**Background**
Builders of small feeders, conveyors and mobile robots need a 12 V planetary gear motor that they can bolt on, plug in and command directly. Today they add a separate drive unit and wire it themselves. We want a motor with its driver built in, for 50,000 units a year.

**Goals**
- Free speed of 300 to 400 rpm at 12 V, in both directions.
- 0.3 N m continuously, at 250 rpm or more.
- 5,000 hours of running life.
- No more than 55 dB(A) at 1 m.
- A jammed output must not damage it.
- Factory cost of 20 euros or less.

**Constraints**
- Mounting face: pilot 22 mm in diameter and 2 mm high; four M3 threads on a 28 mm circle.
- Shaft: 8 mm, standing 20 mm out from the mounting face, with a flat 15 mm long from the tip that leaves 7 mm across.
- Shaft loads: 50 N sideways, 10 mm from the mounting face; 50 N along the shaft, either way. End play 0.3 mm at most.
- Motors stand side by side at 40 mm pitch. Length behind the mounting face 105 mm at most. Mass 470 g at most.
- Customer's supply: 12 V, limited to 3 A per motor.
- Customer's harness: five ways at 2.5 mm pitch, for supply, ground, pulse-width speed command, direction, and speed pulses back.
- Dry indoor air, 5 to 35 °C, on a metal bracket.
- The maker is a small-drives firm with machining, gear cutting, presswork, moulding, die casting, welding, winding and electronics assembly. Outside suppliers cover powder metal, extrusions, castings, heat treatment, plating, painting, magnets and catalogue parts.

The designer's answer:

**From 0.3 N m back to the motor**

The output has to give 0.3 N m at 250 rpm or more, which is about 8 W. Brushes are the cheap way to make 8 W, but I don't trust them for 5,000 hours, and the customer wants speed pulses back. A brushless motor with Hall sensors answers both, because the sensors that switch the coils also give the pulses.

The 40 mm pitch settles the gears. With module 0.5 and 48 teeth, the ring's tooth roots lie on 25.25 mm. Outside them come a locating recess, four M2 screws on a 30 mm circle and a wall, which makes 36 mm. Module 0.6 would put the roots on 30.3 mm and push the body to 41 mm.

One stage would be cheapest. A 12-tooth sun gives 1 + 48/12 = 5:1, and at 90% efficiency the motor must then make 0.3/(5 × 0.9) = 67 mN m. Two stages with 18-tooth suns give (1 + 48/18)² = 13.44:1, and at an estimated 81% the motor makes 28 mN m. Copper heat goes with torque squared, so one stage would heat the same motor almost six times as much. I take two stages. Both have 15-tooth planets and run in one ring, so one broach cuts the teeth for both. Sun plus ring is 66 teeth, which divides by three, so three planets space evenly.

The winding is 52 turns of 0.3 mm wire on each of six teeth, in delta, for 0.023 N m/A. The ideal free speed is 12/0.023 = 522 rad/s, or 4,980 rpm, which is 371 rpm at the output. Drag and driver losses should bring it to about 340.

The driver limits the current to 2.3 A, inside the 3 A supply. This also sets the worst steady load on the gears: 0.023 × 2.3 = 0.053 N m at the motor and, ignoring friction, 0.71 N m at the output. I size the gearbox for that.

**Two stages in one ring**

At the limit, each second-stage mesh carries 0.194 N m / 4.5 mm / 3 = 14 N. On a 6 mm face this bends the tooth at about 16 MPa. That is too close for warm acetal over 5,000 hours and easy for brass, so the second planets are hobbed from brass and run straight on hardened 3 mm pins. The first stage carries only 4 N per mesh, but its planets spin near 4,000 rpm on their pins. There I use moulded acetal for the noise limit and the cost.

The second sun and the first stage's carrier are one sintered piece. A hob couldn't run out against the disc, and a press makes both levels at once. The piece has no bearing; three planets centre it, which helps them share the load. The output carrier is sintered too. The pinion is cut from tempered 42CrMo4 and needs no further hardening against acetal. The ring is the same steel, turned from tube, broached and blackened.

A spring steel washer, 0.46 mm thick, lies in the ring's rear recess. It keeps the first planets on their pins and off the motor screw heads.

**Holding the shaft in 105 mm**

Two sealed 8 × 19 × 6 bearings sit either side of a 1 mm web in the flange, 7 mm between centres. With 50 N acting 10 mm ahead of the face, the front one carries 50 × 18/7 = 129 N and the rear one 79 N. The static rating of this size is about 900 N. Spreading the centres to 20 mm would lower the loads, but the body would grow from 94 to 107 mm, over the limit.

A push on the shaft goes through a circlip and shim into the front bearing. A pull goes through the output carrier into the rear one. Only the carrier's press fit holds that pull, so its bore is 7.97 H7 on an 8 h6 shaft, 0.006 to 0.030 mm tight. The torque goes through a flat.

The flange and the adapter plate between gearbox and motor are aluminium 6061. In steel the two would add about 60 g and take the whole to about 480 g, over the limit. Aluminium also turns faster.

**Motor and driver in one can**

The can is drawn from 1.21 mm steel, far cheaper than a turned body 50 mm long. Its front bearing boss is turned outside to 10.95 mm and centres in the adapter's 11 mm bore. The sheet would give an M2.5 screw less than three threads, so two clinch nuts take the motor screws. The can is as wide as the gearbox and hides the adapter's rear face, so the four M2 × 35 case screws enter from the front and thread 4 mm into the adapter. Carrying 0.71 N m by friction at 15 mm radius needs 0.71/(0.015 × 0.15) = 316 N of clamp, or 79 N a screw.

The stator is 39 sheets of 0.5 mm M400-50A, interlocked in the die. The magnet is a ring with four poles, and the air gap is 0.4 mm. Six slots and four poles cog twelve times a turn, so I skew the poles 30 degrees over the 19.5 mm stack to cancel it. The magnet is 25 mm long and reaches back to the Hall sensors, so no second magnet is needed. The driver board stands on three posts of the rear insulator, which is moulded in glass-filled nylon. A wave washer behind the rear motor bearing takes up the play of both.

Bearings, screws, pins, clips, magnet, wire, grommet and plug are bought.

**Assembly**

The stator is wound, soldered to its board and tested in the open. The rotor goes in from the front, the rear bearing is pressed on, and the can is bonded over them. The cover follows, and the can's rim is staked in at three places. Then come the pinion and the adapter.

The gearbox is filled from its open back: output carrier and shaft through the flange, shim and circlip, second planets, ring, sun carrier, first planets and washer, with grease. The motor closes it. The pinion's 0.5 mm lead chamfer helps it into mesh, and the case screws go in from the front.

**Check against the brief**

- Free speed: met by estimate, about 340 rpm, with 371 as the ceiling; the reverse direction is to be tested too.
- 0.3 N m at 250 rpm: met by estimate, which gives 295 rpm even at 0.35 N m. Holding it continuously in 35 °C air is to be tested. At 0.35 N m in still air at 25 °C I expect about 89 °C at the winding, against a limit of 95, so the metal bracket matters. Air at 35 °C makes that about 99 °C, over the limit. Before release the heat at 0.3 N m on the bracket has to be worked out, and if it is still too much, the stack must grow longer.
- 5,000 hours: to be tested, first on the acetal planets.
- Noise: to be tested.
- Jam: to be tested. The driver limits the current and then stops.
- Cost: not costed. The shared ring, drawn can, sintered carriers, moulded planets and stamped stack serve it.
- Mounting face and shaft: met, with a pilot of 22 × 2 mm, four M3 on 28 mm, and a shaft of 8 × 20 mm with a flat 15 mm long and 7 mm across.
- Side load: met, 129 N on the worse bearing against about 900 N static. With a dynamic rating of 1,400 N or more it lasts (1,400/129)³ = 1,280 million turns; 5,000 hours take 102 million.
- Load along the shaft: to be tested. I estimate that the carrier's fit holds 330 N at least.
- End play: 0.2 mm as drawn. Over a lot it is met only if the shim is picked at assembly; with every size at its limit and the 0.2 mm shim it could reach 0.68 mm. The parts list has only that shim, so other thicknesses must be added.
- Pitch: met, 36.1 mm over the label.
- Length: met for the body, 94.2 mm to the rear boss. The lead leaves to the rear and needs room beyond that to bend. The buyer must say whether the 105 mm includes it; if so, it must turn within the 10.8 mm left.
- Mass: met by estimate, 420 g, to be weighed.
- Supply: to be tested. The limit is set for 2.3 A when driving, but its threshold has to be checked on a first board.
- Harness: met in ways and pitch, five at 2.5 mm. The connector's make and the order of its ways are still to be asked.

Weak spots that stay open: the current limit doesn't see the braking current when the direction is reversed at speed, so a heavy load must be stopped first. For release the driver itself must slow the motor before it reverses. The controller's switching table and thresholds need checking on a first board. The planet pins can be as little as 0.002 mm tight, so their holes must be made smaller.

design.py (build123d, millimetres) builds the pieces and their assembly, and ends with product, the parts list, where each made piece names the folder of its shop programs. Its other words: bodies: what moves as one, the first standing still; joins: how the copies of a body hold; joints: a tree, each at 0 in the pose drawn; flexible: thin and springy; couples: gears, screws, belts and cables; cables: drawn only; order: each copy with the way it comes from, and how far; show: about six seconds of the product at work; stands: false if it is held, hung or bolted down; mounted: what a wall, door or bench holds; planet: wheels on a carrier; in_place: wound, tied or threaded where it sits; yearly: how many are made in a year; spec: the ratings, loads, sizes and flows of such a product; tolerances: datums, sizes and fits that matter, by piece.

FILE: design.py
"""Brushless planetary gear motor, 36 mm, 12 V, 340 rpm. Stations (_Z) run rearward from the mounting face; angles from the top toward -y."""
import math

from build123d import *


BODY_D, FLANGE_L, RING_L, ADAPTER_L, CAN_L = 36, 9, 26.5, 5, 50
ADAPTER_Z = FLANGE_L + RING_L
CAN_Z = ADAPTER_Z + ADAPTER_L
EDGE = 0.3  # chamfer on turned edges

# Standard 36 mm gearhead face: pilot 22 x 2, four M3 on 28, shaft 8 x 20 with a flat 15 long and 7 across
PILOT_D, PILOT_L = 22, 2
MOUNT_PCD, MOUNT_D, MOUNT_START = 28, 3, 45
MOUNT_DRILL, MOUNT_TAPPED, MOUNT_DRILLED, MOUNT_SINK = 2.5, 6, 7.5, 3.4
SHAFT_D, SHAFT_OUT, FLAT_L, FLAT_ACROSS, SHAFT_CHAMFER = 8, 20, 15, 7, 0.4
TIP_GROOVE_AT, TIP_GROOVE_D, TIP_GROOVE_W = 4.5, 7.4, 0.7

# Case: four ISO 4762 M2 x 35, and two ISO 10642 M2.5 x 10 in clinch nuts; all six take thread locker
CASE_PCD, CASE_SCREWS, CASE_HEAD_HOLE = 30, 4, 4.3
CASE_SCREW_D, CASE_SCREW_L, CASE_HOLE, CASE_HEAD_DEPTH = 2, 35, 2.4, 4.5
MOTOR_PCD, MOTOR_SCREW_D, MOTOR_SCREW_L, MOTOR_HOLE, MOTOR_SINK = 19, 2.5, 10, 2.9, 5.9
MOTOR_HEAD_D, MOTOR_HEAD_SUNK = 5.6, 0.15
NUT_D, NUT_H, NUT_SHANK_D, NUT_SHANK_L = 6.3, 1.5, 4.2, 0.9
RECESS_D, RECESS_L, RECESS_LEAD, SPIGOT_D, SPIGOT_L = 26, 2.1, 0.2, 25.95, 1.5
ADAPTER_BORE, ADAPTER_LEAD, BOSS_D = 11, 1.3, 10.95  # the adapter centres on the can's turned boss

# Output bearings 698-2RS, shim DIN 988 8 x 14 x 0.2, circlip DIN 471 8 x 0.8
BEARING_D, BEARING_W, RACE_D, SEAL_D, SEAL_T = 19, 6, 11.5, 17.2, 0.3
OUTPUT_SEAT_D, SEAT_LEAD, WEB_D, WEB_L = 18.99, 0.2, 16.5, 1  # N7 seats, and the shoulder before the second bearing
SHIM_D, SHIM_T, CLIP_T, CLIP_GROOVE_D, CLIP_GROOVE_W, CLIP_TURN = 14, 0.2, 0.8, 7.6, 0.9, 35
REAR_BEARING_Z = BEARING_W - PILOT_L + WEB_L
CLIP_GROOVE_Z = -PILOT_L - SHIM_T - CLIP_GROOVE_W

# Two equal stages, (1 + 48 / 18) ** 2 = 13.44 : 1, turn 4570 rpm into 340
MODULE, PRESSURE_ANGLE, BACKLASH, MOULDED_BACKLASH = 0.5, 20, 0.06, 0.09
SUN_TEETH, PLANET_TEETH, PLANETS = 18, 15, 3
RING_TEETH = SUN_TEETH + 2 * PLANET_TEETH
RING_TIP_D = 23.3  # tips shortened to clear the planets' roots
ORBIT_R = MODULE * (SUN_TEETH + PLANET_TEETH) / 2
STAGE = SUN_TEETH / (SUN_TEETH + RING_TEETH)
PLANET_W, FIRST_PLANET_BORE, SECOND_PLANET_BORE, FLOAT = 6, 3.2, 3.03, 0.1
BORE_LEAD, GATE_WELL_D, GATE_WELL_L = 0.2, 5.2, 0.5
PIN_D, PIN_L, PIN_HOLE = 3, 10, 2.99  # ISO 8734 3 m6 x 10, 0.015 tight, pressed through to the anvil under the carrier's disc
CARRIER_D, CARRIER_T, CARRIER_BORE, HUB_D, HUB_L = 22.6, 4.5, 7.97, 11, 0.8  # the bore's grip alone holds the shaft against a pull
PINION_D, PINION_W, PINION_LEAD, PINION_BORE, PINION_ACROSS = MODULE * (SUN_TEETH + 2), 6.5, 0.5, 3.97, 3.5
WASHER_D, WASHER_BORE, WASHER_T = 25.7, 11, 0.46
CARRIER_Z = REAR_BEARING_Z + BEARING_W + FLOAT
SECOND_STAGE_Z = CARRIER_Z + HUB_L + CARRIER_T + FLOAT
SHAFT_END_Z = SECOND_STAGE_Z - 3 * FLOAT
SUN_W = PLANET_W + FLOAT
FIRST_STAGE_Z = SECOND_STAGE_Z + SUN_W + CARRIER_T + FLOAT
PINION_Z = FIRST_STAGE_Z + 5 * FLOAT  # clear of the sun carrier at the end of its float

# Can and rear cover, each drawn with a boss. A 684-2Z and a 624-2Z are tight on the shaft only; the wave washer holds the 684 on its floor
CAN_CORNER_R, NOTCHES, NOTCH_W, NOTCH_L = 2.4, 3, 3.5, 1
SHEET, BOSS_L, BOSS_R, BOSS_ROOT_R, BOSS_HOLE, SEAT_STOCK = 1.21, 5.5, 2, 1, 6.4, 0.1
STATOR_SEAT_D, MOUTH_D, MOUTH_L, COVER_D = 34, 34.6, 3, 34.5
MOTOR_BEARING_D, MOTOR_BEARING_W, MOTOR_RACE_D, FRONT_SEAT_D = 9, 4, 5.6, 9.01
UNDERCUT_D, UNDERCUT_W = 9.2, 0.9  # at the floor of the can's seat, where the reamer runs out
COVER_BEARING_D, COVER_BEARING_W, COVER_RACE_D, REAR_SEAT_D = 13, 5, 6.9, 13.01
WAVE_D, WAVE_BORE, WAVE_T, WAVE_H = 12.6, 10, 0.2, 0.8  # 1.18 high when free
GROMMET_HOLE, GROMMET_BORE, GROMMET_D, GROMMET_LIP, GROMMET_GROOVE, GROMMET_R, GROMMET_AT = 6, 4, 9, 1.5, 1.5, 12.4, 30
TIE_W, TIE_T, TIE_HEAD_L, TIE_HEAD_W, TIE_HEAD_H, TIE_TURN = 2.5, 1, 5, 4.7, 3.6, -55  # takes a pull on the lead
LABEL_FROM, LABEL_L, LABEL_W, LABEL_T, LABEL_R, LABEL_AT = 3.5, 19.5, 30, 0.08, 2, -27
COVER_Z = CAN_Z + CAN_L - MOUTH_L + SHEET
FRONT_SEAT_Z = CAN_Z - BOSS_L + SHEET
REAR_SEAT_Z = COVER_Z + BOSS_L - SHEET
TIE_Z = COVER_Z - SHEET - GROMMET_LIP - TIE_HEAD_W / 2

# Stator with six teeth, 52 turns on each, in delta: 0.023 N m/A and 1.05 ohm, so 0.35 N m at the output takes 1.6 A, at 295 rpm
STATOR_Z, STATOR_D, STATOR_BORE, LAMINATION_T, LAMINATIONS = 49, 33.9, 16, 0.5, 39  # the die counts sheets to the stack's height, +-0.25
INTERLOCKS, INTERLOCK_R, INTERLOCK_D, INTERLOCK_PEG_D, INTERLOCK_H, INTERLOCK_HOLE = 3, 14.4, 1.5, 1.51, 0.25, 2
SLOTS, TOOTH_W, SHOE_AT, YOKE_AT, YOKE_R, SLOT_MOUTH, SLOT_R = 6, 4, 8.6, 13.2, 14.6, 2, 0.4
INSULATOR_D, INSULATOR_BORE, INSULATOR_T, LINER_T, LINER_L, LINER_PLAY, DRAFT = 33, 16.4, 1, 0.8, 9.5, 0.1, 0.5
GUARD_H, GUARD_T, INNER_GUARD_W, OUTER_GUARD_W = 3, 0.8, 7, 10
GATE_FLAT_AT = 16  # on the front insulator's rim: it keeps the gate mark off the can
POSTS, POST_R, POST_AT, POST_D, PEG_D, PEG_HOLE, PEG_HEAD_D, PEG_HEAD_H = 3, 14.4, 60, 3.4, 1.6, 1.8, 2.8, 0.6
TERMINAL_AT, TERMINAL_W, TERMINAL_L, TERMINAL_SEAT_D, TERMINAL_SEAT_L, TERMINAL_BOSS_L, TERMINAL_HOLE = (240, 0, 120), 0.64, 9, 0.75, 3, 4.5, 1.1
COIL_INNER_T, COIL_OUTER_T, WINDING_D = 1.7, 2.5, 0.3
STACK_L = LAMINATIONS * LAMINATION_T

# Rotor with a four-pole magnet that reaches back to the Hall sensors; the core is pressed up to the shaft's collar
JOURNAL_D, ROTOR_SHAFT_D, COLLAR_D, SHAFT_LEAD = 4, 5.02, 6.2, 0.1
CORE_D, CORE_BORE, CORE_GRIP, CORE_RELIEF, CORE_RIM_D, CORE_RIM_L = 10.9, 5, 8, 5.2, 12, 1
MAGNET_D, MAGNET_BORE, MAGNET_L = 15.2, 11, 25
SKEW = 30  # over the stack's length the poles turn by one period of the cogging, which cancels it
COLLAR_Z = STATOR_Z + MAGNET_L
FRONT_SHOULDER_Z = FRONT_SEAT_Z + MOTOR_BEARING_W
ROTOR_END_Z = REAR_SEAT_Z - WAVE_H
REAR_SHOULDER_Z = ROTOR_END_Z - COVER_BEARING_W

# Driver board, 1.4 between its Hall sensors and the magnet
BOARD_Z, BOARD_D, BOARD_BORE, BOARD_T, LEAD_PAD_R = 76.5, 33, 8, 1.6, 2
HALL_R, HALL_SKEW = MAGNET_D / 2, 19
HALL_AT = [(a - 45 + HALL_SKEW - 90) % 180 + 90 for a in TERMINAL_AT]  # half a pole before each terminal, or opposite
POST_L = BOARD_Z - STATOR_Z - STACK_L

# Lead: +12 V, speed command, direction, ground and speed pulses, in a five-way plug of 2.5 mm pitch
WIRE_D, WIRES = 1.4, ["red", "blue", "white", "black", "green"]
SLEEVE_D, SLEEVE_BORE, SLEEVE_PATH = 5, 4.2, [(186, 47, 11), (196, 61, 10), (199, 73, 8.5)]
PLUG_PITCH, PLUG_W, PLUG_T, PLUG_L, PLUG_RIM_W, PLUG_RIM_T, PLUG_RIM_L = 2.5, 13.2, 4.1, 7.7, 14.8, 5.7, 1
PLUG_AT, PLUG_WAY, PLUG_LEAN = (198, 79, 6.6), (-0.4, 0.9, 0), 55
LEAD_BENDS = [((119, 0, 24), (0.9, 0.4, -0.2)), ((148, 16, 18), (0.8, 0.5, -0.15))]  # place and heading
LEAD_TWIST = (-45, -45, -45, -35, 15, 115, 125, 135)

UP = (Align.CENTER, Align.CENTER, Align.MIN)
OUTWARD = (Align.MIN, Align.CENTER, Align.MIN)


def polar(r, angle):
    return r * math.cos(math.radians(angle)), r * math.sin(math.radians(angle))


def circles(part, d):
    """The round edges of that diameter, front one first."""
    return part.edges().filter_by(GeomType.CIRCLE).filter_by(lambda e: abs(e.radius - d / 2) < 1e-4).sort_by(Axis.Z)


def half_tooth(teeth, r, thinned):
    """Half the angle that an involute tooth covers at radius r."""
    alpha = math.radians(PRESSURE_ANGLE)
    roll = math.acos(min(1, MODULE * teeth / 2 * math.cos(alpha) / r))
    return math.degrees((math.pi / 2 - thinned / MODULE) / teeth + math.tan(alpha) - alpha - math.tan(roll) + roll)


def gear_outline(teeth, inner, outer, thinned):
    """Teeth between two radii, one of them on +x, with rounded roots."""
    foot = max(inner, MODULE * teeth / 2 * math.cos(math.radians(PRESSURE_ANGLE)))
    flank = [(r, half_tooth(teeth, r, thinned)) for r in (foot, MODULE * teeth / 2, outer)]
    step = 360 / teeth
    with BuildSketch() as outline:
        with BuildLine():
            for at in (k * step for k in range(teeth)):
                rising, falling = ([polar(r, at + side * half) for r, half in flank] for side in (-1, 1))
                ThreePointArc(*rising)
                ThreePointArc(rising[-1], polar(outer, at), falling[-1])
                ThreePointArc(*falling)
                ThreePointArc(falling[0], polar(inner, at + step / 2), polar(foot, at + step - flank[0][1]))
        make_face()
    return outline.sketch


def spur_outline(teeth, backlash=BACKLASH):
    """Its mate gives half the usual backlash, and this gear the rest."""
    return gear_outline(teeth, MODULE * (teeth / 2 - 1.25), MODULE * (teeth / 2 + 1), backlash - BACKLASH / 2)


def ring_outline():
    return gear_outline(RING_TEETH, RING_TIP_D / 2, MODULE * (RING_TEETH / 2 + 1.25), -BACKLASH / 2)


def d_hole(d, flat):
    with BuildSketch() as hole:
        Circle(d / 2)
        split(bisect_by=Plane.YZ.offset(flat), keep=Keep.BOTTOM)
    return hole.sketch


def carrier_hole():
    return d_hole(CARRIER_BORE, FLAT_ACROSS - SHAFT_D / 2)


def pinion_hole():
    return d_hole(PINION_BORE, PINION_ACROSS - JOURNAL_D / 2)


def ring(d, bore, length):
    with BuildPart() as plain:
        with BuildSketch():
            Circle(d / 2)
            Circle(bore / 2, mode=Mode.SUBTRACT)
        extrude(amount=length)
    return plain.part


# Gearbox

def make_front_flange():
    with BuildPart() as flange:
        Cylinder(BODY_D / 2, FLANGE_L, align=UP)
        with Locations((0, 0, -PILOT_L)):
            Cylinder(PILOT_D / 2, PILOT_L, align=UP)
        with Locations((0, 0, FLANGE_L)):
            Cylinder(SPIGOT_D / 2, SPIGOT_L, align=UP)
        chamfer([circles(flange, BODY_D)[0], circles(flange, PILOT_D)[0], circles(flange, SPIGOT_D)[-1]], EDGE)
        Hole(WEB_D / 2)
        with Locations((0, 0, -PILOT_L), (0, 0, REAR_BEARING_Z)):
            Cylinder(OUTPUT_SEAT_D / 2, BEARING_W, align=UP, mode=Mode.SUBTRACT)
        chamfer(circles(flange, OUTPUT_SEAT_D)[::3], SEAT_LEAD)
        with Locations(Plane.XY.reverse()), PolarLocations(CASE_PCD / 2, CASE_SCREWS):
            CounterBoreHole(CASE_HOLE / 2, CASE_HEAD_HOLE / 2, CASE_HEAD_DEPTH)
        with Locations(Plane.XY.reverse()), PolarLocations(MOUNT_PCD / 2, CASE_SCREWS, MOUNT_START):
            CounterSinkHole(MOUNT_D / 2, MOUNT_SINK / 2, MOUNT_TAPPED, 60)
            Hole(MOUNT_DRILL / 2, MOUNT_DRILLED)
    return flange.part


def make_output_shaft():
    with BuildPart() as shaft:
        with Locations((0, 0, -SHAFT_OUT)):
            Cylinder(SHAFT_D / 2, SHAFT_OUT + SHAFT_END_Z, align=UP)
        chamfer(circles(shaft, SHAFT_D), SHAFT_CHAMFER)
        for z, d, width in (TIP_GROOVE_AT - SHAFT_OUT, TIP_GROOVE_D, TIP_GROOVE_W), (CLIP_GROOVE_Z, CLIP_GROOVE_D, CLIP_GROOVE_W):
            with Locations((0, 0, z)):
                add(ring(SHAFT_D + 1, d, width), mode=Mode.SUBTRACT)
        with Locations(*[(FLAT_ACROSS - SHAFT_D / 2, 0, z) for z in (-SHAFT_OUT, CARRIER_Z)]):  # a flat for the user's hub, and the carrier's
            Box(SHAFT_D, SHAFT_D, FLAT_L, align=OUTWARD, mode=Mode.SUBTRACT)
    return shaft.part


def make_ring_gear():
    with BuildPart() as gear:
        Cylinder(BODY_D / 2, RING_L, align=UP)
        with Locations((0, 0, 0), (0, 0, RING_L - RECESS_L)):
            Cylinder(RECESS_D / 2, RECESS_L, align=UP, mode=Mode.SUBTRACT)
        chamfer(circles(gear, RECESS_D)[::3], RECESS_LEAD)
        with PolarLocations(CASE_PCD / 2, CASE_SCREWS):
            Hole(CASE_HOLE / 2)
        extrude(ring_outline(), RING_L, dir=(0, 0, 1), mode=Mode.SUBTRACT)
    return gear.part


def carrier_blank():
    with BuildPart() as blank:
        Cone(HUB_D / 2, HUB_D / 2 + HUB_L * math.tan(math.radians(10)), HUB_L, align=UP)  # bears on the inner ring only
        with Locations((0, 0, HUB_L)):
            Cylinder(CARRIER_D / 2, CARRIER_T, align=UP)
    return blank.part


def make_output_carrier():
    with BuildPart() as carrier:
        add(carrier_blank())
        extrude(carrier_hole(), HUB_L + CARRIER_T, mode=Mode.SUBTRACT)
        with Locations((0, 0, HUB_L + CARRIER_T)), PolarLocations(ORBIT_R, PLANETS):
            CounterSinkHole(PIN_HOLE / 2, PIN_D / 2 + BORE_LEAD, counter_sink_angle=90)
    return carrier.part


def sun_carrier_blank():
    with BuildPart() as blank:
        extrude(spur_outline(SUN_TEETH), SUN_W, dir=(0, 0, 1))
        with Locations((0, 0, SUN_W)):
            Cylinder(CARRIER_D / 2, CARRIER_T, align=UP)
    return blank.part


def make_sun_carrier():
    with BuildPart() as carrier:
        add(sun_carrier_blank())
        with Locations((0, 0, SUN_W + CARRIER_T)), PolarLocations(ORBIT_R, PLANETS):
            CounterSinkHole(PIN_HOLE / 2, PIN_D / 2 + BORE_LEAD, counter_sink_angle=90)
    return carrier.part


def planet(bore, backlash):
    with BuildPart() as gear:
        extrude(spur_outline(PLANET_TEETH, backlash), PLANET_W, dir=(0, 0, 1))
        Hole(bore / 2)
        chamfer(circles(gear, bore)[0], BORE_LEAD)
    return gear.part


def make_first_planet():
    with BuildPart() as gear:
        add(planet(FIRST_PLANET_BORE, MOULDED_BACKLASH))
        with Locations((0, 0, PLANET_W - GATE_WELL_L)):  # the burr of the drilled-out gate lies under the running face
            Cylinder(GATE_WELL_D / 2, GATE_WELL_L, align=UP, mode=Mode.SUBTRACT)
    return gear.part


def make_second_planet():
    return planet(SECOND_PLANET_BORE, BACKLASH)


def make_pinion():
    with BuildPart() as pinion:
        Cylinder(PINION_D / 2, PINION_W, align=UP)
        chamfer(circles(pinion, PINION_D)[0], PINION_LEAD)  # leads the teeth into mesh
        extrude(spur_outline(SUN_TEETH), PINION_W, dir=(0, 0, 1), mode=Mode.INTERSECT)
        extrude(pinion_hole(), PINION_W, mode=Mode.SUBTRACT)
    return pinion.part


def make_thrust_washer():
    return ring(WASHER_D, WASHER_BORE, WASHER_T)


def make_adapter_plate():
    with BuildPart() as plate:
        Cylinder(BODY_D / 2, ADAPTER_L, align=UP)
        with Locations((0, 0, -SPIGOT_L)):
            Cylinder(SPIGOT_D / 2, SPIGOT_L, align=UP)
        Hole(ADAPTER_BORE / 2)
        chamfer([circles(plate, BODY_D)[-1], circles(plate, SPIGOT_D)[0]], EDGE)
        chamfer(circles(plate, ADAPTER_BORE)[-1], ADAPTER_LEAD)
        with PolarLocations(CASE_PCD / 2, CASE_SCREWS):
            Hole(CASE_SCREW_D / 2)
        with Locations(Plane.XY.offset(-SPIGOT_L).reverse()), PolarLocations(MOTOR_PCD / 2, 2, 90):
            CounterSinkHole(MOTOR_HOLE / 2, MOTOR_SINK / 2, counter_sink_angle=90)
    return plate.part


# Motor

def drawn_shell(bearing_d, outer, inner):
    """A drawn end wall with its bearing boss on -z; outer and inner carry the two faces on, as (r, z, corner radius)."""
    wall, floor = bearing_d / 2 - SEAT_STOCK, SHEET - BOSS_L
    corners = [(0, -BOSS_L, 0), (wall + SHEET, -BOSS_L, BOSS_R), (wall + SHEET, 0, BOSS_ROOT_R), *outer,
               *inner, (wall, SHEET, BOSS_ROOT_R + SHEET), (wall, floor, BOSS_R - SHEET), (0, floor, 0)]
    with BuildPart() as shell:
        with BuildSketch(Plane.XZ) as section:
            Polygon(*[corner[:2] for corner in corners], align=None)
            for r, z, radius in corners:
                if radius:
                    fillet(section.vertices().sort_by_distance((r, z, 0))[0], radius)
        revolve(axis=Axis.Z)
    return shell.part


def drawn_can(length):
    r = BODY_D / 2
    return drawn_shell(MOTOR_BEARING_D, [(r, 0, CAN_CORNER_R), (r, length, 0)], [(r - SHEET, length, 0), (r - SHEET, SHEET, CAN_CORNER_R - SHEET)])


def drawn_cover(d):
    return drawn_shell(COVER_BEARING_D, [(d / 2, 0, 0)], [(d / 2, SHEET, 0)])


def bearing_seat(d):
    with BuildPart() as room:
        with Locations((0, 0, SHEET - BOSS_L)):
            Cylinder(d / 2, BOSS_L, align=UP)
            Cylinder(BOSS_HOLE / 2, 3 * SHEET)
    return room.part


def make_can(staked=True):
    with BuildPart() as can:
        add(drawn_can(CAN_L))
        add(bearing_seat(FRONT_SEAT_D), mode=Mode.SUBTRACT)
        with Locations((0, 0, SHEET - BOSS_L)):
            Cylinder(UNDERCUT_D / 2, UNDERCUT_W, align=UP, mode=Mode.SUBTRACT)
        for d, z in (STATOR_SEAT_D, STATOR_Z - CAN_Z), (MOUTH_D, CAN_L - MOUTH_L):
            with Locations((0, 0, z)):
                Cylinder(d / 2, CAN_L, align=UP, mode=Mode.SUBTRACT)
        with Locations((0, 0, -BOSS_L)):
            add(ring(BODY_D, BOSS_D, BOSS_L - BOSS_ROOT_R), mode=Mode.SUBTRACT)
        with PolarLocations(MOTOR_PCD / 2, 2, 90):
            Hole(NUT_SHANK_D / 2)
        if staked:  # the rim is knocked in over the cover, which leaves the notches
            lug_t = MOUTH_L - SHEET - NOTCH_L
            lug_l = NOTCH_L * (BODY_D - MOUTH_D) / 2 / lug_t
            with Locations((0, 0, CAN_L - NOTCH_L)), PolarLocations(MOUTH_D / 2 - 1, NOTCHES):
                Box(3, NOTCH_W, NOTCH_L, align=OUTWARD, mode=Mode.SUBTRACT)
            with Locations((0, 0, CAN_L - NOTCH_L - lug_t)), PolarLocations(MOUTH_D / 2 - lug_l, NOTCHES):
                Box(lug_l + 0.2, NOTCH_W, lug_t, align=OUTWARD)
    return can.part


def make_rear_cover():
    with BuildPart() as cover:
        add(drawn_cover(COVER_D))
        add(bearing_seat(REAR_SEAT_D), mode=Mode.SUBTRACT)
        with Locations((GROMMET_R, 0)):
            Hole(GROMMET_HOLE / 2)
    return cover.part


def slots(inset, radius):
    """The six winding slots, shrunk by inset all round; a tooth lies on +x."""
    with BuildSketch() as room:
        RegularPolygon(YOKE_AT - inset, SLOTS, major_radius=False, rotation=180 / SLOTS)
        Circle(YOKE_R - inset, mode=Mode.INTERSECT)
        RegularPolygon(SHOE_AT + inset, SLOTS, major_radius=False, rotation=180 / SLOTS, mode=Mode.SUBTRACT)
        with PolarLocations(STATOR_D / 3, SLOTS):
            Rectangle(STATOR_D / 3, TOOTH_W + 2 * inset, mode=Mode.SUBTRACT)
        fillet(room.vertices(), radius)
    return room.sketch


def slot_mouths():
    with BuildSketch() as mouths:
        with PolarLocations(SHOE_AT + 1, SLOTS, 180 / SLOTS):
            Rectangle(STATOR_BORE / 3, SLOT_MOUTH)
    return mouths.sketch

def make_lamination():
    with BuildPart() as lamination:
        with BuildSketch():
            Circle(STATOR_D / 2)
            Circle(STATOR_BORE / 2, mode=Mode.SUBTRACT)
            add([slots(0, SLOT_R), slot_mouths()], mode=Mode.SUBTRACT)
        extrude(amount=LAMINATION_T)
        with PolarLocations(INTERLOCK_R, INTERLOCKS):  # half-sheared pegs, which the die presses into the next sheet's pits
            Cylinder(INTERLOCK_PEG_D / 2, LAMINATION_T + INTERLOCK_H, align=UP)
            Cylinder(INTERLOCK_D / 2, INTERLOCK_H, align=UP, mode=Mode.SUBTRACT)
    return lamination.part


def winding_frame():
    window, lined = slots(LINER_PLAY + LINER_T, SLOT_R / 2), LINER_PLAY + LINER_T
    with BuildPart() as insulator:
        with BuildSketch():
            Circle(INSULATOR_D / 2)
            Circle(INSULATOR_BORE / 2, mode=Mode.SUBTRACT)
            add([window, slot_mouths()], mode=Mode.SUBTRACT)
        extrude(amount=INSULATOR_T)
        with BuildSketch():  # liners of the slots
            add(slots(LINER_PLAY, SLOT_R))
            add([window, slot_mouths()], mode=Mode.SUBTRACT)
        extrude(amount=-LINER_L, taper=DRAFT)
        with BuildSketch(Plane.XY.offset(INSULATOR_T)):  # guards that keep the coils off rotor and can
            with PolarLocations(SHOE_AT + lined - GUARD_T / 2, SLOTS):
                Rectangle(GUARD_T, INNER_GUARD_W)
            with PolarLocations(YOKE_AT - lined + GUARD_T / 2, SLOTS):
                Rectangle(GUARD_T, OUTER_GUARD_W)
        extrude(amount=GUARD_H)
    return insulator.part


def make_front_insulator():
    with BuildPart() as insulator:
        add(winding_frame())
        with PolarLocations(INTERLOCK_R, INTERLOCKS):
            Hole(INTERLOCK_HOLE / 2)
        split(bisect_by=Plane.YZ.offset(-GATE_FLAT_AT))
    return insulator.part


def make_rear_insulator(staked=True):
    with BuildPart() as insulator:
        add(winding_frame())
        for start, length in (POST_AT, POST_L), (0, TERMINAL_BOSS_L):  # posts for the board, and between them bosses for the terminal pins
            with BuildSketch(Plane.XY.offset(INSULATOR_T)), PolarLocations(POST_R, POSTS, start):
                Circle(POST_D / 2)
            extrude(amount=length - INSULATOR_T, taper=DRAFT)
        with Locations([(*polar(POST_R, a), TERMINAL_BOSS_L) for a in TERMINAL_AT]):
            Hole(TERMINAL_SEAT_D / 2, TERMINAL_SEAT_L)
        with PolarLocations(POST_R, POSTS, POST_AT):
            with Locations((0, 0, POST_L)):
                Cylinder(PEG_D / 2, BOARD_T + (0 if staked else PEG_HEAD_H * (PEG_HEAD_D / PEG_D) ** 2), align=UP)
            if staked:  # the pegs are hot-staked over the board
                with Locations((0, 0, POST_L + BOARD_T)):
                    Cylinder(PEG_HEAD_D / 2, PEG_HEAD_H, align=UP)
    return insulator.part


def make_coil():
    lined = LINER_PLAY + LINER_T
    width, length = TOOTH_W + 2 * lined, STACK_L + 2 * INSULATOR_T
    with BuildPart() as coil:
        for at, wound in (SHOE_AT + lined, COIL_INNER_T), (YOKE_AT - lined, COIL_OUTER_T):
            with BuildSketch(Plane.YZ.offset(at)):
                RectangleRounded(width + 2 * wound, length + 2 * wound, wound)
        loft()
        Box(STATOR_D, width, length, mode=Mode.SUBTRACT)
    return coil.part


def make_rotor_shaft():
    with BuildPart() as shaft:
        Cylinder(JOURNAL_D / 2, ROTOR_END_Z - PINION_Z, align=UP)
        chamfer(circles(shaft, JOURNAL_D), EDGE)
        for d, z in (ROTOR_SHAFT_D, FRONT_SHOULDER_Z), (COLLAR_D, COLLAR_Z):
            with Locations((0, 0, z - PINION_Z)):
                Cylinder(d / 2, REAR_SHOULDER_Z - z, align=UP)
        chamfer(circles(shaft, ROTOR_SHAFT_D)[0], SHAFT_LEAD)
        with Locations((PINION_ACROSS - JOURNAL_D / 2, 0, 0)):
            Box(JOURNAL_D, JOURNAL_D, PINION_W, align=OUTWARD, mode=Mode.SUBTRACT)
    return shaft.part


def make_rotor_core():
    with BuildPart() as core:
        add(ring(CORE_D, CORE_BORE, MAGNET_L))
        with Locations((0, 0, -CORE_RIM_L)):  # the magnet is glued on against this rim
            Cylinder(CORE_RIM_D / 2, CORE_RIM_L, align=UP)
        Hole(CORE_RELIEF / 2, MAGNET_L - CORE_GRIP)
        chamfer(circles(core, CORE_D)[-1], EDGE)
        chamfer([circles(core, CORE_RELIEF)[0], circles(core, CORE_BORE)[-1]], BORE_LEAD)
    return core.part


def make_driver_board():
    with BuildPart() as board:
        add(ring(BOARD_D, BOARD_BORE, BOARD_T))
        with PolarLocations(POST_R, POSTS, POST_AT):
            Hole(PEG_HOLE / 2)
        with Locations([polar(POST_R, a) for a in TERMINAL_AT]):
            Hole(TERMINAL_HOLE / 2)
    return board.part


# Bought parts

def make_outer_ring(d, race, width, seal_d=0):
    with BuildPart() as outer:
        add(ring(d, race + 0.3, width))
        chamfer(circles(outer, d), EDGE)
        with Locations((0, 0, width / 2)):
            Torus(race / 2, width / 8 + 0.02, mode=Mode.SUBTRACT)
        if seal_d:
            with Locations((0, 0, 0), (0, 0, width)):
                Cylinder(seal_d / 2, 3 * SEAL_T, mode=Mode.SUBTRACT)
    return outer.part


def make_inner_ring(bore, race, width):
    with BuildPart() as inner:
        add(ring(race, bore, width))
        chamfer(circles(inner, bore), EDGE / 2)
        with Locations((0, 0, width / 2)):
            Torus(race / 2, width / 8)  # the row of balls
    return inner.part


def make_circlip():
    inner, back, lug, lug_w, gap, eye = CLIP_GROOVE_D / 2, 1.5, 3.2, 2.4, 1.8, 1.2
    across = (gap + lug_w) / 2
    with BuildPart() as clip:
        with BuildSketch() as flat:
            with Locations((0, 0.2 * back)):
                Circle(inner + 0.8 * back)
            with Locations((-across, -0.6 * inner), (across, -0.6 * inner)):
                Rectangle(lug_w, inner + lug, align=(Align.CENTER, Align.MAX))
            Circle(inner + lug, mode=Mode.INTERSECT)
            Circle(inner, mode=Mode.SUBTRACT)
            Rectangle(gap, inner + 2 * lug, align=(Align.CENTER, Align.MAX), mode=Mode.SUBTRACT)
            fillet(flat.vertices(), 0.15 * back)
            down = math.sqrt((inner + lug - eye) ** 2 - across**2)
            with Locations((-across, -down), (across, -down)):
                Circle(eye / 2, mode=Mode.SUBTRACT)
        extrude(amount=CLIP_T)
    return clip.part


def make_planet_pin():
    with BuildPart() as pin:
        Cylinder(PIN_D / 2, PIN_L, align=UP)
        chamfer(circles(pin, PIN_D), EDGE / 2)
    return pin.part


def make_terminal_pin():
    with BuildPart() as pin:
        Box(TERMINAL_W, TERMINAL_W, TERMINAL_L, align=UP)  # its corners bite into the round seat, and hold the wrapped wire
        chamfer(pin.edges().filter_by(Plane.XY), EDGE / 2)
    return pin.part


def make_case_screw():
    with BuildPart() as screw:
        Cylinder(1.9, CASE_SCREW_D, align=UP)
        chamfer(screw.edges().sort_by(Axis.Z)[-1], 0.15)
        with Locations((0, 0, -CASE_SCREW_L)):
            Cylinder(CASE_SCREW_D / 2, CASE_SCREW_L, align=UP)
        with BuildSketch(Plane.XY.offset(CASE_SCREW_D)):
            RegularPolygon(0.75, 6, major_radius=False)
        extrude(amount=-1.1, mode=Mode.SUBTRACT)
    return screw.part


def make_motor_screw():
    head = (MOTOR_HEAD_D - MOTOR_SCREW_D) / 2
    with BuildPart() as screw:
        with Locations((0, 0, -MOTOR_SCREW_L)):
            Cylinder(MOTOR_SCREW_D / 2, MOTOR_SCREW_L, align=UP)
        with Locations((0, 0, -head)):
            Cone(MOTOR_SCREW_D / 2, MOTOR_HEAD_D / 2, head, align=UP)
        with BuildSketch():
            RegularPolygon(0.75, 6, major_radius=False)
        extrude(amount=-1.1, mode=Mode.SUBTRACT)
    return screw.part


def make_clinch_nut():
    with BuildPart() as nut:
        Cylinder(NUT_D / 2, NUT_H, align=UP)
        with Locations((0, 0, -NUT_SHANK_L)):
            Cylinder(NUT_SHANK_D / 2, NUT_SHANK_L, align=UP)
        Hole(MOTOR_SCREW_D / 2)
    return nut.part


def make_wave_washer():
    wave = (WAVE_H - WAVE_T) / 2
    rims = [Edge.make_spline([(*polar(d / 2, a), wave + polar(wave, 3 * a)[0]) for a in range(0, 360, 10)], periodic=True) for d in (WAVE_BORE, WAVE_D)]
    with BuildPart() as washer:
        extrude(Face.make_surface_from_curves(*rims), WAVE_T, dir=(0, 0, 1))
    return washer.part


def make_grommet():
    with BuildPart() as grommet:
        with Locations((0, 0, -GROMMET_LIP), (0, 0, GROMMET_GROOVE)):
            Cylinder(GROMMET_D / 2, GROMMET_LIP, align=UP)
        fillet(circles(grommet, GROMMET_D), 0.4 * GROMMET_LIP)
        Cylinder(GROMMET_HOLE / 2, GROMMET_GROOVE, align=UP)
        Hole(GROMMET_BORE / 2)
    return grommet.part


def make_cable_tie():
    r = GROMMET_BORE / 2  # round the five wires, with the tail cut flush
    with BuildPart() as tie:
        with BuildSketch():
            Circle(r + TIE_T)
            Rectangle(r + TIE_T, r + TIE_T, align=(Align.MAX, Align.MAX))
            Circle(r, mode=Mode.SUBTRACT)
        extrude(amount=TIE_W / 2, both=True)
        with Locations((-r - TIE_T / 2, -r - TIE_HEAD_H / 2)):
            Box(TIE_HEAD_L, TIE_HEAD_H, TIE_HEAD_W)
            Box(2 * TIE_T, TIE_HEAD_H, TIE_W + 0.6, mode=Mode.SUBTRACT)
            Box(TIE_T, TIE_HEAD_H, TIE_W)
    return tie.part


def make_label():
    with BuildPart() as label:
        add(ring(BODY_D + 2 * LABEL_T, BODY_D, LABEL_L))
        with BuildSketch(Plane.YZ):
            RectangleRounded(LABEL_W, LABEL_L, LABEL_R, align=(Align.CENTER, Align.MIN))
        extrude(amount=BODY_D, mode=Mode.INTERSECT)
    return label.part


def sleeve_line():
    return Edge.make_three_point_arc(*SLEEVE_PATH)


def make_sleeve():
    line = sleeve_line().translate(-Vector(SLEEVE_PATH[0]))
    with BuildPart() as sleeve:
        with BuildSketch(Plane(line @ 0, z_dir=line % 0)):
            Circle(SLEEVE_D / 2)
            Circle(SLEEVE_BORE / 2, mode=Mode.SUBTRACT)
        sweep(path=line)
    return sleeve.part


def make_plug():
    with BuildPart() as plug:
        Box(PLUG_W, PLUG_T, PLUG_L, align=UP)
        chamfer(plug.edges().group_by(Axis.Z)[-1], EDGE)
        Box(PLUG_RIM_W, PLUG_RIM_T, PLUG_RIM_L, align=UP)
        with Locations((0, PLUG_T / 2)), GridLocations(4 * PLUG_PITCH, 0, 2, 1):  # keys against reversed polarity
            Box(1, PLUG_RIM_T - PLUG_T, PLUG_L - 1, align=UP)
        with GridLocations(PLUG_PITCH, 0, len(WIRES), 1):
            Box(1.9, 2.6, PLUG_RIM_L, align=UP, mode=Mode.SUBTRACT)  # the wires end in crimped sockets
            with Locations((0, 0, PLUG_L / 2)):
                Box(0.9, 0.9, PLUG_L, align=UP, mode=Mode.SUBTRACT)
    return plug.part


# Places

AXIS = Plane(origin=(0, 0, BODY_D / 2), x_dir=(0, 0, 1), z_dir=(1, 0, 0)).location
PLUG_PLACE = Plane(PLUG_AT, x_dir=(0, 0, 1), z_dir=PLUG_WAY).location * Rot(0, 0, PLUG_LEAN)
FLIP = Rot(180, 0, 0)


def at(z, angle=0, r=0):
    return AXIS * Rot(0, 0, angle) * Pos(r, 0, z)


def point(z, angle=0, r=0):
    return tuple(at(z, angle, r).position)


def around(count, start=0):
    return [start + 360 * k / count for k in range(count)]


def lead_pad(k):
    """The five pads lie in a ring under the grommet."""
    return Vector(polar(GROMMET_R, GROMMET_AT)) + polar(LEAD_PAD_R, around(len(WIRES), LEAD_TWIST[0])[k])


if __name__ == "__main__":
    outer, inner = make_outer_ring(BEARING_D, RACE_D, BEARING_W, SEAL_D), make_inner_ring(SHAFT_D, RACE_D, BEARING_W)
    seal, pin, lamination, coil = ring(SEAL_D, RACE_D, SEAL_T), make_planet_pin(), make_lamination(), make_coil()
    first_planet, second_planet, case_screw, motor_screw = make_first_planet(), make_second_planet(), make_case_screw(), make_motor_screw()
    output_bearings, nut, terminal = (-PILOT_L, REAR_BEARING_Z), make_clinch_nut(), make_terminal_pin()
    seals = [z + face for z in output_bearings for face in (SEAL_T / 2, BEARING_W - 1.5 * SEAL_T)]
    pins = (SECOND_STAGE_Z + SUN_W, CARRIER_Z + HUB_L)
    assembly = Compound(children=[
        at(0) * make_front_flange(),  # Front flange-1
        at(0) * make_output_shaft(),  # Output shaft-1
        *[at(z) * outer for z in output_bearings],  # Output bearing outer ring
        *[at(z) * inner for z in output_bearings],  # Output bearing inner ring
        *[at(z) * seal for z in seals],  # Output bearing seal
        at(-PILOT_L - SHIM_T) * ring(SHIM_D, SHAFT_D + 0.06, SHIM_T),  # Shim-1
        at(-PILOT_L - SHIM_T - CLIP_T, CLIP_TURN) * make_circlip(),  # Circlip-1
        at(FLANGE_L) * make_ring_gear(),  # Ring gear-1
        at(CARRIER_Z) * make_output_carrier(),  # Output carrier-1
        at(SECOND_STAGE_Z) * make_sun_carrier(),  # Sun carrier-1
        *[at(z, a, ORBIT_R) * pin for z in pins for a in around(PLANETS)],  # Planet pin
        *[at(FIRST_STAGE_Z, a, ORBIT_R) * first_planet for a in around(PLANETS)],  # First planet
        *[at(SECOND_STAGE_Z, a, ORBIT_R) * second_planet for a in around(PLANETS)],  # Second planet
        at(PINION_Z) * make_pinion(),  # Pinion-1
        at(ADAPTER_Z - RECESS_L) * make_thrust_washer(),  # Thrust washer-1
        at(ADAPTER_Z) * make_adapter_plate(),  # Adapter plate-1
        *[at(CASE_HEAD_DEPTH, a, CASE_PCD / 2) * FLIP * case_screw for a in around(CASE_SCREWS)],  # Case screw
        *[at(ADAPTER_Z - SPIGOT_L + MOTOR_HEAD_SUNK, a, MOTOR_PCD / 2) * FLIP * motor_screw for a in around(2, 90)],  # Motor screw
        at(CAN_Z) * make_can(),  # Can-1
        *[at(CAN_Z + SHEET, a, MOTOR_PCD / 2) * nut for a in around(2, 90)],  # Clinch nut
        at(COVER_Z, GROMMET_AT) * FLIP * make_rear_cover(),  # Rear cover-1
        *[at(STATOR_Z + (k + 1) * LAMINATION_T) * FLIP * lamination for k in range(LAMINATIONS)],  # Lamination
        at(STATOR_Z) * FLIP * make_front_insulator(),  # Front insulator-1
        at(STATOR_Z + STACK_L) * make_rear_insulator(),  # Rear insulator-1
        *[at(STATOR_Z + STACK_L + TERMINAL_BOSS_L - TERMINAL_SEAT_L, a, POST_R) * terminal for a in TERMINAL_AT],  # Terminal pin
        *[at(STATOR_Z + STACK_L / 2, a) * coil for a in around(SLOTS)],  # Coil
        at(PINION_Z) * make_rotor_shaft(),  # Rotor shaft-1
        at(STATOR_Z) * make_rotor_core(),  # Rotor core-1
        at(STATOR_Z) * ring(MAGNET_D, MAGNET_BORE, MAGNET_L),  # Rotor magnet-1
        at(FRONT_SEAT_Z) * make_outer_ring(MOTOR_BEARING_D, MOTOR_RACE_D, MOTOR_BEARING_W),  # Motor bearing outer ring-1
        at(FRONT_SEAT_Z) * make_inner_ring(JOURNAL_D, MOTOR_RACE_D, MOTOR_BEARING_W),  # Motor bearing inner ring-1
        at(REAR_SHOULDER_Z) * make_outer_ring(COVER_BEARING_D, COVER_RACE_D, COVER_BEARING_W),  # Cover bearing outer ring-1
        at(REAR_SHOULDER_Z) * make_inner_ring(JOURNAL_D, COVER_RACE_D, COVER_BEARING_W),  # Cover bearing inner ring-1
        at(ROTOR_END_Z) * make_wave_washer(),  # Wave washer-1
        at(BOARD_Z) * make_driver_board(),  # Driver board-1
        at(COVER_Z - SHEET, GROMMET_AT, GROMMET_R) * make_grommet(),  # Grommet-1
        at(TIE_Z, GROMMET_AT, GROMMET_R) * Rot(0, 0, TIE_TURN) * make_cable_tie(),  # Cable tie-1
        at(CAN_Z + LABEL_FROM, LABEL_AT) * make_label(),  # Label-1
        Pos(SLEEVE_PATH[0]) * make_sleeve(),  # Sleeve-1
        PLUG_PLACE * make_plug(),  # Plug-1
    ])


# Product

FORE, AFT = [-1, 0, 0], [1, 0, 0]
STAGES = [("First planet", "motor", "Pinion-1", "sun carrier"), ("Second planet", "sun carrier", "Sun carrier-1", "output")]


def copies(name, count, first=1):
    return [f"{name}-{k}" for k in range(first, first + count)]


def put(names, way, travel=60):
    return {"put": [names] if isinstance(names, str) else names, "from": way, "travel": travel}


def made(folder, material, finish, **more):
    return {"folder": folder, "material": material, "finish": finish, **more}


def hinge(name, on, place):
    return {"name": name, "type": "hinge", "on": on, "moves": name, "at": place, "axis": AFT}


def lead_wire(k):
    """From its pad through tie, grommet and sleeve to its socket in the plug; the five lie round the bundle's centre."""
    line, straight = sleeve_line(), (TIE_Z - TIE_W / 2, TIE_Z, COVER_Z + 2 * GROMMET_LIP)
    bundle = [*[(point(z, GROMMET_AT, GROMMET_R), AFT) for z in straight], *LEAD_BENDS, *[(line @ t, line % t) for t in (0, 0.5, 1)]]
    aside = [polar((GROMMET_BORE - WIRE_D) / 2, around(len(WIRES), twist)[k]) for twist in LEAD_TWIST]
    through = [((at(BOARD_Z + BOARD_T) * Pos(lead_pad(k))).position, AFT),
               *[(Vector(centre) + (0, 0, up) + Vector(way).normalized().cross(Vector(0, 0, across)), way) for (centre, way), (up, across) in zip(bundle, aside)],
               ((PLUG_PLACE * Pos(PLUG_PITCH * (k - len(WIRES) // 2), 0, PLUG_RIM_L)).position, PLUG_WAY)]
    return {"d": WIRE_D, "finish": WIRES[k] + " plastic", "through": [["frame", tuple(place), tuple(way)] for place, way in through]}


def winding_wire(*places):
    """Enamelled wire through points given as (z, angle), over the coils, or as (z, angle, r)."""
    points = [Vector(point(*(*place, (SHOE_AT + YOKE_AT) / 2)[:3])) for place in places]
    ways = [(b - a).normalized() for a, b in zip(points[:1] + points, points[1:] + points[-1:])]
    return {"d": WINDING_D, "finish": "copper", "through": [["frame", tuple(p), tuple(way)] for p, way in zip(points, ways)]}


def windings():
    """One wire runs from each terminal pin through two opposite coils to the next pin, and is wrapped and soldered on each."""
    rise = INSULATOR_T + (COIL_INNER_T + COIL_OUTER_T) / 2
    front, rear, wrap, wires = STATOR_Z - rise, STATOR_Z + STACK_L + rise, STATOR_Z + STACK_L + TERMINAL_BOSS_L + 0.5, []
    for k, first in enumerate(TERMINAL_AT):
        wires.append(winding_wire((wrap, first, POST_R), (wrap, first), (rear, first)))
        behind_guards = [(front + 0.5 * (k + 1), first + a, YOKE_R) for a in range(30, 151, 20)]
        wires.append(winding_wire((front, first), (front, first + 20), *behind_guards, (front, first + 160), (front, first + 180)))
        wires.append(winding_wire((rear, first + 180), (wrap, first + 200), (wrap, first + 240, POST_R)))
    return wires


product = {
    "name": "Brushless planetary gear motor 36 mm, 12 V, 340 rpm",
    "yearly": 50000,
    "pieces": {
        "Front flange": made("front_flange", "aluminium 6061-T6", "aluminium"),
        "Output shaft": made("output_shaft", "steel C45", "ground steel"),
        "Ring gear": made("ring_gear", "alloy steel 42CrMo4", "blackened steel"),
        "Output carrier": made("output_carrier", "sintered steel", "steel"),
        "Sun carrier": made("sun_carrier", "sintered steel", "steel"),
        "First planet": made("first_planet", "acetal (POM)", "white plastic"),
        "Second planet": made("second_planet", "brass C360", "brass"),
        "Pinion": made("pinion", "alloy steel 42CrMo4", "steel"),  # cut from tempered bar; it runs on acetal

        "Thrust washer": made("thrust_washer", "spring steel", "steel"),
        "Adapter plate": made("adapter_plate", "aluminium 6061-T6", "aluminium"),
        "Can": made("can", "steel DC01", "black paint", set=True),
        "Rear cover": made("rear_cover", "steel DC01", "zinc steel"),
        "Lamination": made("lamination", "electrical steel M400-50A", "phosphated steel"),
        "Front insulator": made("front_insulator", "PA6-GF30", "white plastic"),
        "Rear insulator": made("rear_insulator", "PA6-GF30", "white plastic", set=True),
        "Rotor shaft": made("rotor_shaft", "stainless steel 420", "ground steel"),
        "Rotor core": made("rotor_core", "free-cutting steel 11SMnPb30", "steel"),
        "Driver board": made("driver_board", "FR4", "green"),
        "Output bearing outer ring": {"bought": "BEARING 698"},
        "Output bearing inner ring": {"bought": "BEARING 698"},
        "Output bearing seal": {"bought": "rubber seal, fitted in a 698-2RS as sold", "material": "rubber NBR", "finish": "black rubber", "grams": 0.05},
        "Motor bearing outer ring": {"bought": "BEARING 684"},
        "Motor bearing inner ring": {"bought": "BEARING 684"},
        "Cover bearing outer ring": {"bought": "BEARING 624"},
        "Cover bearing inner ring": {"bought": "BEARING 624"},
        "Shim": {"bought": "shim ring 8 x 14 x 0.2, steel, DIN 988", "material": "steel strip, cold rolled", "finish": "blackened steel", "grams": 0.16},
        "Circlip": {"bought": "shaft circlip DIN 471 8 x 0.8, groove 7.6 x 0.9", "material": "spring steel", "finish": "blackened steel", "grams": 0.24, "flexible": True},
        "Planet pin": {"bought": "hardened dowel pin 3 m6 x 10, steel, ISO 8734", "material": "hardened steel, 60 HRC", "finish": "ground steel", "grams": 0.55},
        "Case screw": {"bought": f"ISO4762 M{CASE_SCREW_D}x{CASE_SCREW_L}", "finish": "blackened steel"},
        "Motor screw": {"bought": f"ISO10642 M{MOTOR_SCREW_D}x{MOTOR_SCREW_L}"},
        "Clinch nut": {"bought": f"CLINCH M{MOTOR_SCREW_D}"},
        "Wave washer": {"bought": "wave spring washer for bearing 624, 12.6 x 10 x 0.2, 15 N", "material": "spring steel", "finish": "bright steel", "grams": 0.07, "flexible": True},
        "Coil": {"bought": f"enamelled copper wire {WINDING_D} mm, class 155, 52 turns", "material": "copper", "finish": "copper", "grams": 2},
        "Terminal pin": {"bought": "square solder pin 0.64 x 9, tinned brass", "material": "brass", "finish": "tin", "grams": 0.03},
        "Rotor magnet": {"bought": f"hot-pressed neodymium ring magnet 15.2 x 11 x 25, four radial poles, skewed {SKEW * MAGNET_L / STACK_L:.0f} degrees right-handed, 1.15 T, 150 C",
                         "material": "neodymium", "finish": "dark grey paint", "grams": 16.3},
        "Grommet": {"bought": "rubber grommet for a 6 mm hole, 6 x 4, 1.5 mm panel", "material": "rubber", "finish": "black rubber", "grams": 0.23, "flexible": True},
        "Cable tie": {"bought": "cable tie 2.5 x 100, nylon, 80 N", "material": "pa66", "finish": "white plastic", "grams": 0.1, "flexible": True},
        "Label": {"bought": "self-adhesive polyester label", "material": "PET", "finish": "white plastic", "grams": 0.1},
        "Sleeve": {"bought": "PVC sleeving 5 x 0.4", "material": "PVC", "finish": "grey plastic", "grams": 0.3},
        "Plug": {"bought": "crimp plug, 5 ways, 2.5 mm pitch, 3 A", "material": "PA6", "finish": "white plastic", "grams": 0.7},
    },
    "bodies": {
        "frame": ["Front flange-1"],
        "motor": ["Rotor shaft-1", "Rotor core-1", "Rotor magnet-1", "Pinion-1", "Motor bearing inner ring-1", "Cover bearing inner ring-1"],
        "sun carrier": ["Sun carrier-1", *copies("Planet pin", PLANETS)],
        "output": ["Output shaft-1", "Output carrier-1", "Shim-1", "Circlip-1", *copies("Planet pin", PLANETS, PLANETS + 1), *copies("Output bearing inner ring", 2)],
        **{name.lower(): [name] for stage in STAGES for name in copies(stage[0], PLANETS)},
    },
    "joins": [
        *[[name, "Front flange-1", "press"] for name in copies("Output bearing outer ring", 2)],
        *[[name, f"Output bearing outer ring-{k // 2 + 1}", "press"] for k, name in enumerate(copies("Output bearing seal", 4))],
        ["Output carrier-1", "Output shaft-1", "press"],
        *[[name, "Sun carrier-1", "press"] for name in copies("Planet pin", PLANETS)],
        *[[name, "Output carrier-1", "press"] for name in copies("Planet pin", PLANETS, PLANETS + 1)],
        ["Pinion-1", "Rotor shaft-1", "press"],
        ["Rotor core-1", "Rotor shaft-1", "press"],
        ["Rotor magnet-1", "Rotor core-1", "glue"],
        *[[end + " bearing inner ring-1", "Rotor shaft-1", "press"] for end in ("Motor", "Cover")],  # k5 journals, drawn without their few thousandths
        *[[name, "Can-1", "press"] for name in copies("Clinch nut", 2)],  # the sheet flows into the shank's undercut
        *[[name, "Can-1", "glue"] for name in copies("Lamination", LAMINATIONS)],
        *[[f"Lamination-{k}", f"Lamination-{k + 1}", "press"] for k in range(1, LAMINATIONS)],
        *[[name, end + " insulator-1", "tie"] for name in copies("Coil", SLOTS) for end in ("Front", "Rear")],
        *[[name, *held] for name in copies("Terminal pin", len(TERMINAL_AT)) for held in (("Rear insulator-1", "press"), ("Driver board-1", "solder"))],
        ["Rear insulator-1", "Driver board-1", "stake"],
        ["Can-1", "Rear cover-1", "stake"],
        ["Grommet-1", "Rear cover-1", "snap"],
        ["Label-1", "Can-1", "glue"],
    ],
    "joints": [  # the sun carrier has no bearing: it floats in its two meshes, and is hinged on the frame
        *[hinge(name, "frame", point(z)) for name, z in (("motor", STATOR_Z), ("sun carrier", SECOND_STAGE_Z + SUN_W), ("output", REAR_BEARING_Z))],
        *[hinge(name.lower(), stage[3], point(z + PLANET_W / 2, a, ORBIT_R))
          for stage, z in zip(STAGES, (FIRST_STAGE_Z, SECOND_STAGE_Z)) for name, a in zip(copies(stage[0], PLANETS), around(PLANETS))],
    ],
    "couples": [
        couple for gear, drive, sun, carrier in STAGES for couple in (
            {"follows": carrier, "drive": drive, "ratio": STAGE, "between": [gear + "-1", sun], "planet": True},
            *[{"follows": name.lower(), "drive": carrier, "ratio": -RING_TEETH / PLANET_TEETH, "between": [name, "Ring gear-1"], "planet": True} for name in copies(gear, PLANETS)])
    ],
    "cables": [*[lead_wire(k) for k in range(len(WIRES))], *windings()],
    "order": [
        # The gearbox is filled from its open back, each planet onto its pin. Teeth and pins get lithium grease, which is no piece
        {"put": ["Front flange-1"]},
        *[{"group": f"sealed bearing {k}", "steps": [  # bought with their seals fitted
            {"put": [f"Output bearing outer ring-{k}", f"Output bearing inner ring-{k}"]},
            put(f"Output bearing seal-{2 * k - 1}", FORE, 5), put(f"Output bearing seal-{2 * k}", AFT, 5)]} for k in (1, 2)],
        put("@sealed bearing 1", FORE, 15), put("@sealed bearing 2", AFT, 15),
        {"group": "output", "steps": [{"put": ["Output carrier-1"]}, put(copies("Planet pin", PLANETS, PLANETS + 1), AFT, 15), put("Output shaft-1", FORE, 15)]},
        put("@output", AFT, 40), put("Shim-1", FORE, 25), put("Circlip-1", FORE, 25),
        put(copies("Second planet", PLANETS), AFT, 10), put("Ring gear-1", AFT, 20),
        {"group": "sun carrier", "steps": [{"put": ["Sun carrier-1"]}, put(copies("Planet pin", PLANETS), AFT, 15)]},
        put("@sun carrier", AFT, 25), put(copies("First planet", PLANETS), AFT, 15), put("Thrust washer-1", AFT, 10),
        {"group": "motor", "steps": [
            # The die stacks the laminations. The stator is wound, soldered to its board and tested before it takes the rotor and the can
            {"put": ["Lamination-1"]}, *[put(name, AFT, 5) for name in copies("Lamination", LAMINATIONS - 1, 2)],
            put("Front insulator-1", FORE, 15), put("Rear insulator-1", AFT, 15), put(copies("Terminal pin", len(TERMINAL_AT)), AFT, 15),
            *[{"put": [name], "in_place": "wound"} for name in copies("Coil", SLOTS)],
            put("Driver board-1", AFT, 15), {"put": ["Cable tie-1"], "in_place": "tied"},  # the tie grips the wires, which come soldered to the board
            {"group": "rotor", "steps": [
                {"put": ["Rotor shaft-1"]}, put("Rotor core-1", FORE), put("Rotor magnet-1", AFT), put(["Motor bearing outer ring-1", "Motor bearing inner ring-1"], FORE, 20)]},
            put("@rotor", FORE), put(["Cover bearing outer ring-1", "Cover bearing inner ring-1"], AFT, 15),
            {"group": "can", "steps": [{"put": ["Can-1"]}, put(copies("Clinch nut", 2), AFT)]},
            put("@can", FORE, 70),
            {"group": "cover", "steps": [{"put": ["Rear cover-1"]}, put("Grommet-1", AFT, 10), put("Wave washer-1", FORE, 10)]},
            put("@cover", AFT, 15),
            put("Pinion-1", FORE, 15), put("Adapter plate-1", FORE, 20), put(copies("Motor screw", 2), FORE, 20)]},
        put("@motor", AFT, 15), put(copies("Case screw", CASE_SCREWS), FORE, 45),
        put("Label-1", [0, *polar(1, LABEL_AT + 90)], 20),
        put("Sleeve-1", PLUG_WAY, 20), put("Plug-1", PLUG_WAY, 20),  # the sleeve slides along the wires before their sockets latch in the plug
    ],
    "show": [{"move": {"motor": 720 / STAGE**2}, "seconds": 6, "steady": True}],
    "stands": False,
    "mounted": ["Front flange-1"],
    "tolerances": {"Output carrier": {"features": [{"at": [-CARRIER_BORE / 2, 0, HUB_L + CARRIER_T / 2], "size": "H7"}]}},
    "spec": {
        "volts": 12, "watts": 20, "size": [None, None, BODY_D], "grams": 420,
        "mates": [["Front flange-1", "PCD 28"], ["Front flange-1", "M3"]],
        "loads": [{"joint": "output", "newton_metres": 0.35}, {"on": "Output shaft-1", "newtons": 50, "way": [0, 0, -1], "at": point(-SHAFT_OUT / 2)}],
    },
}
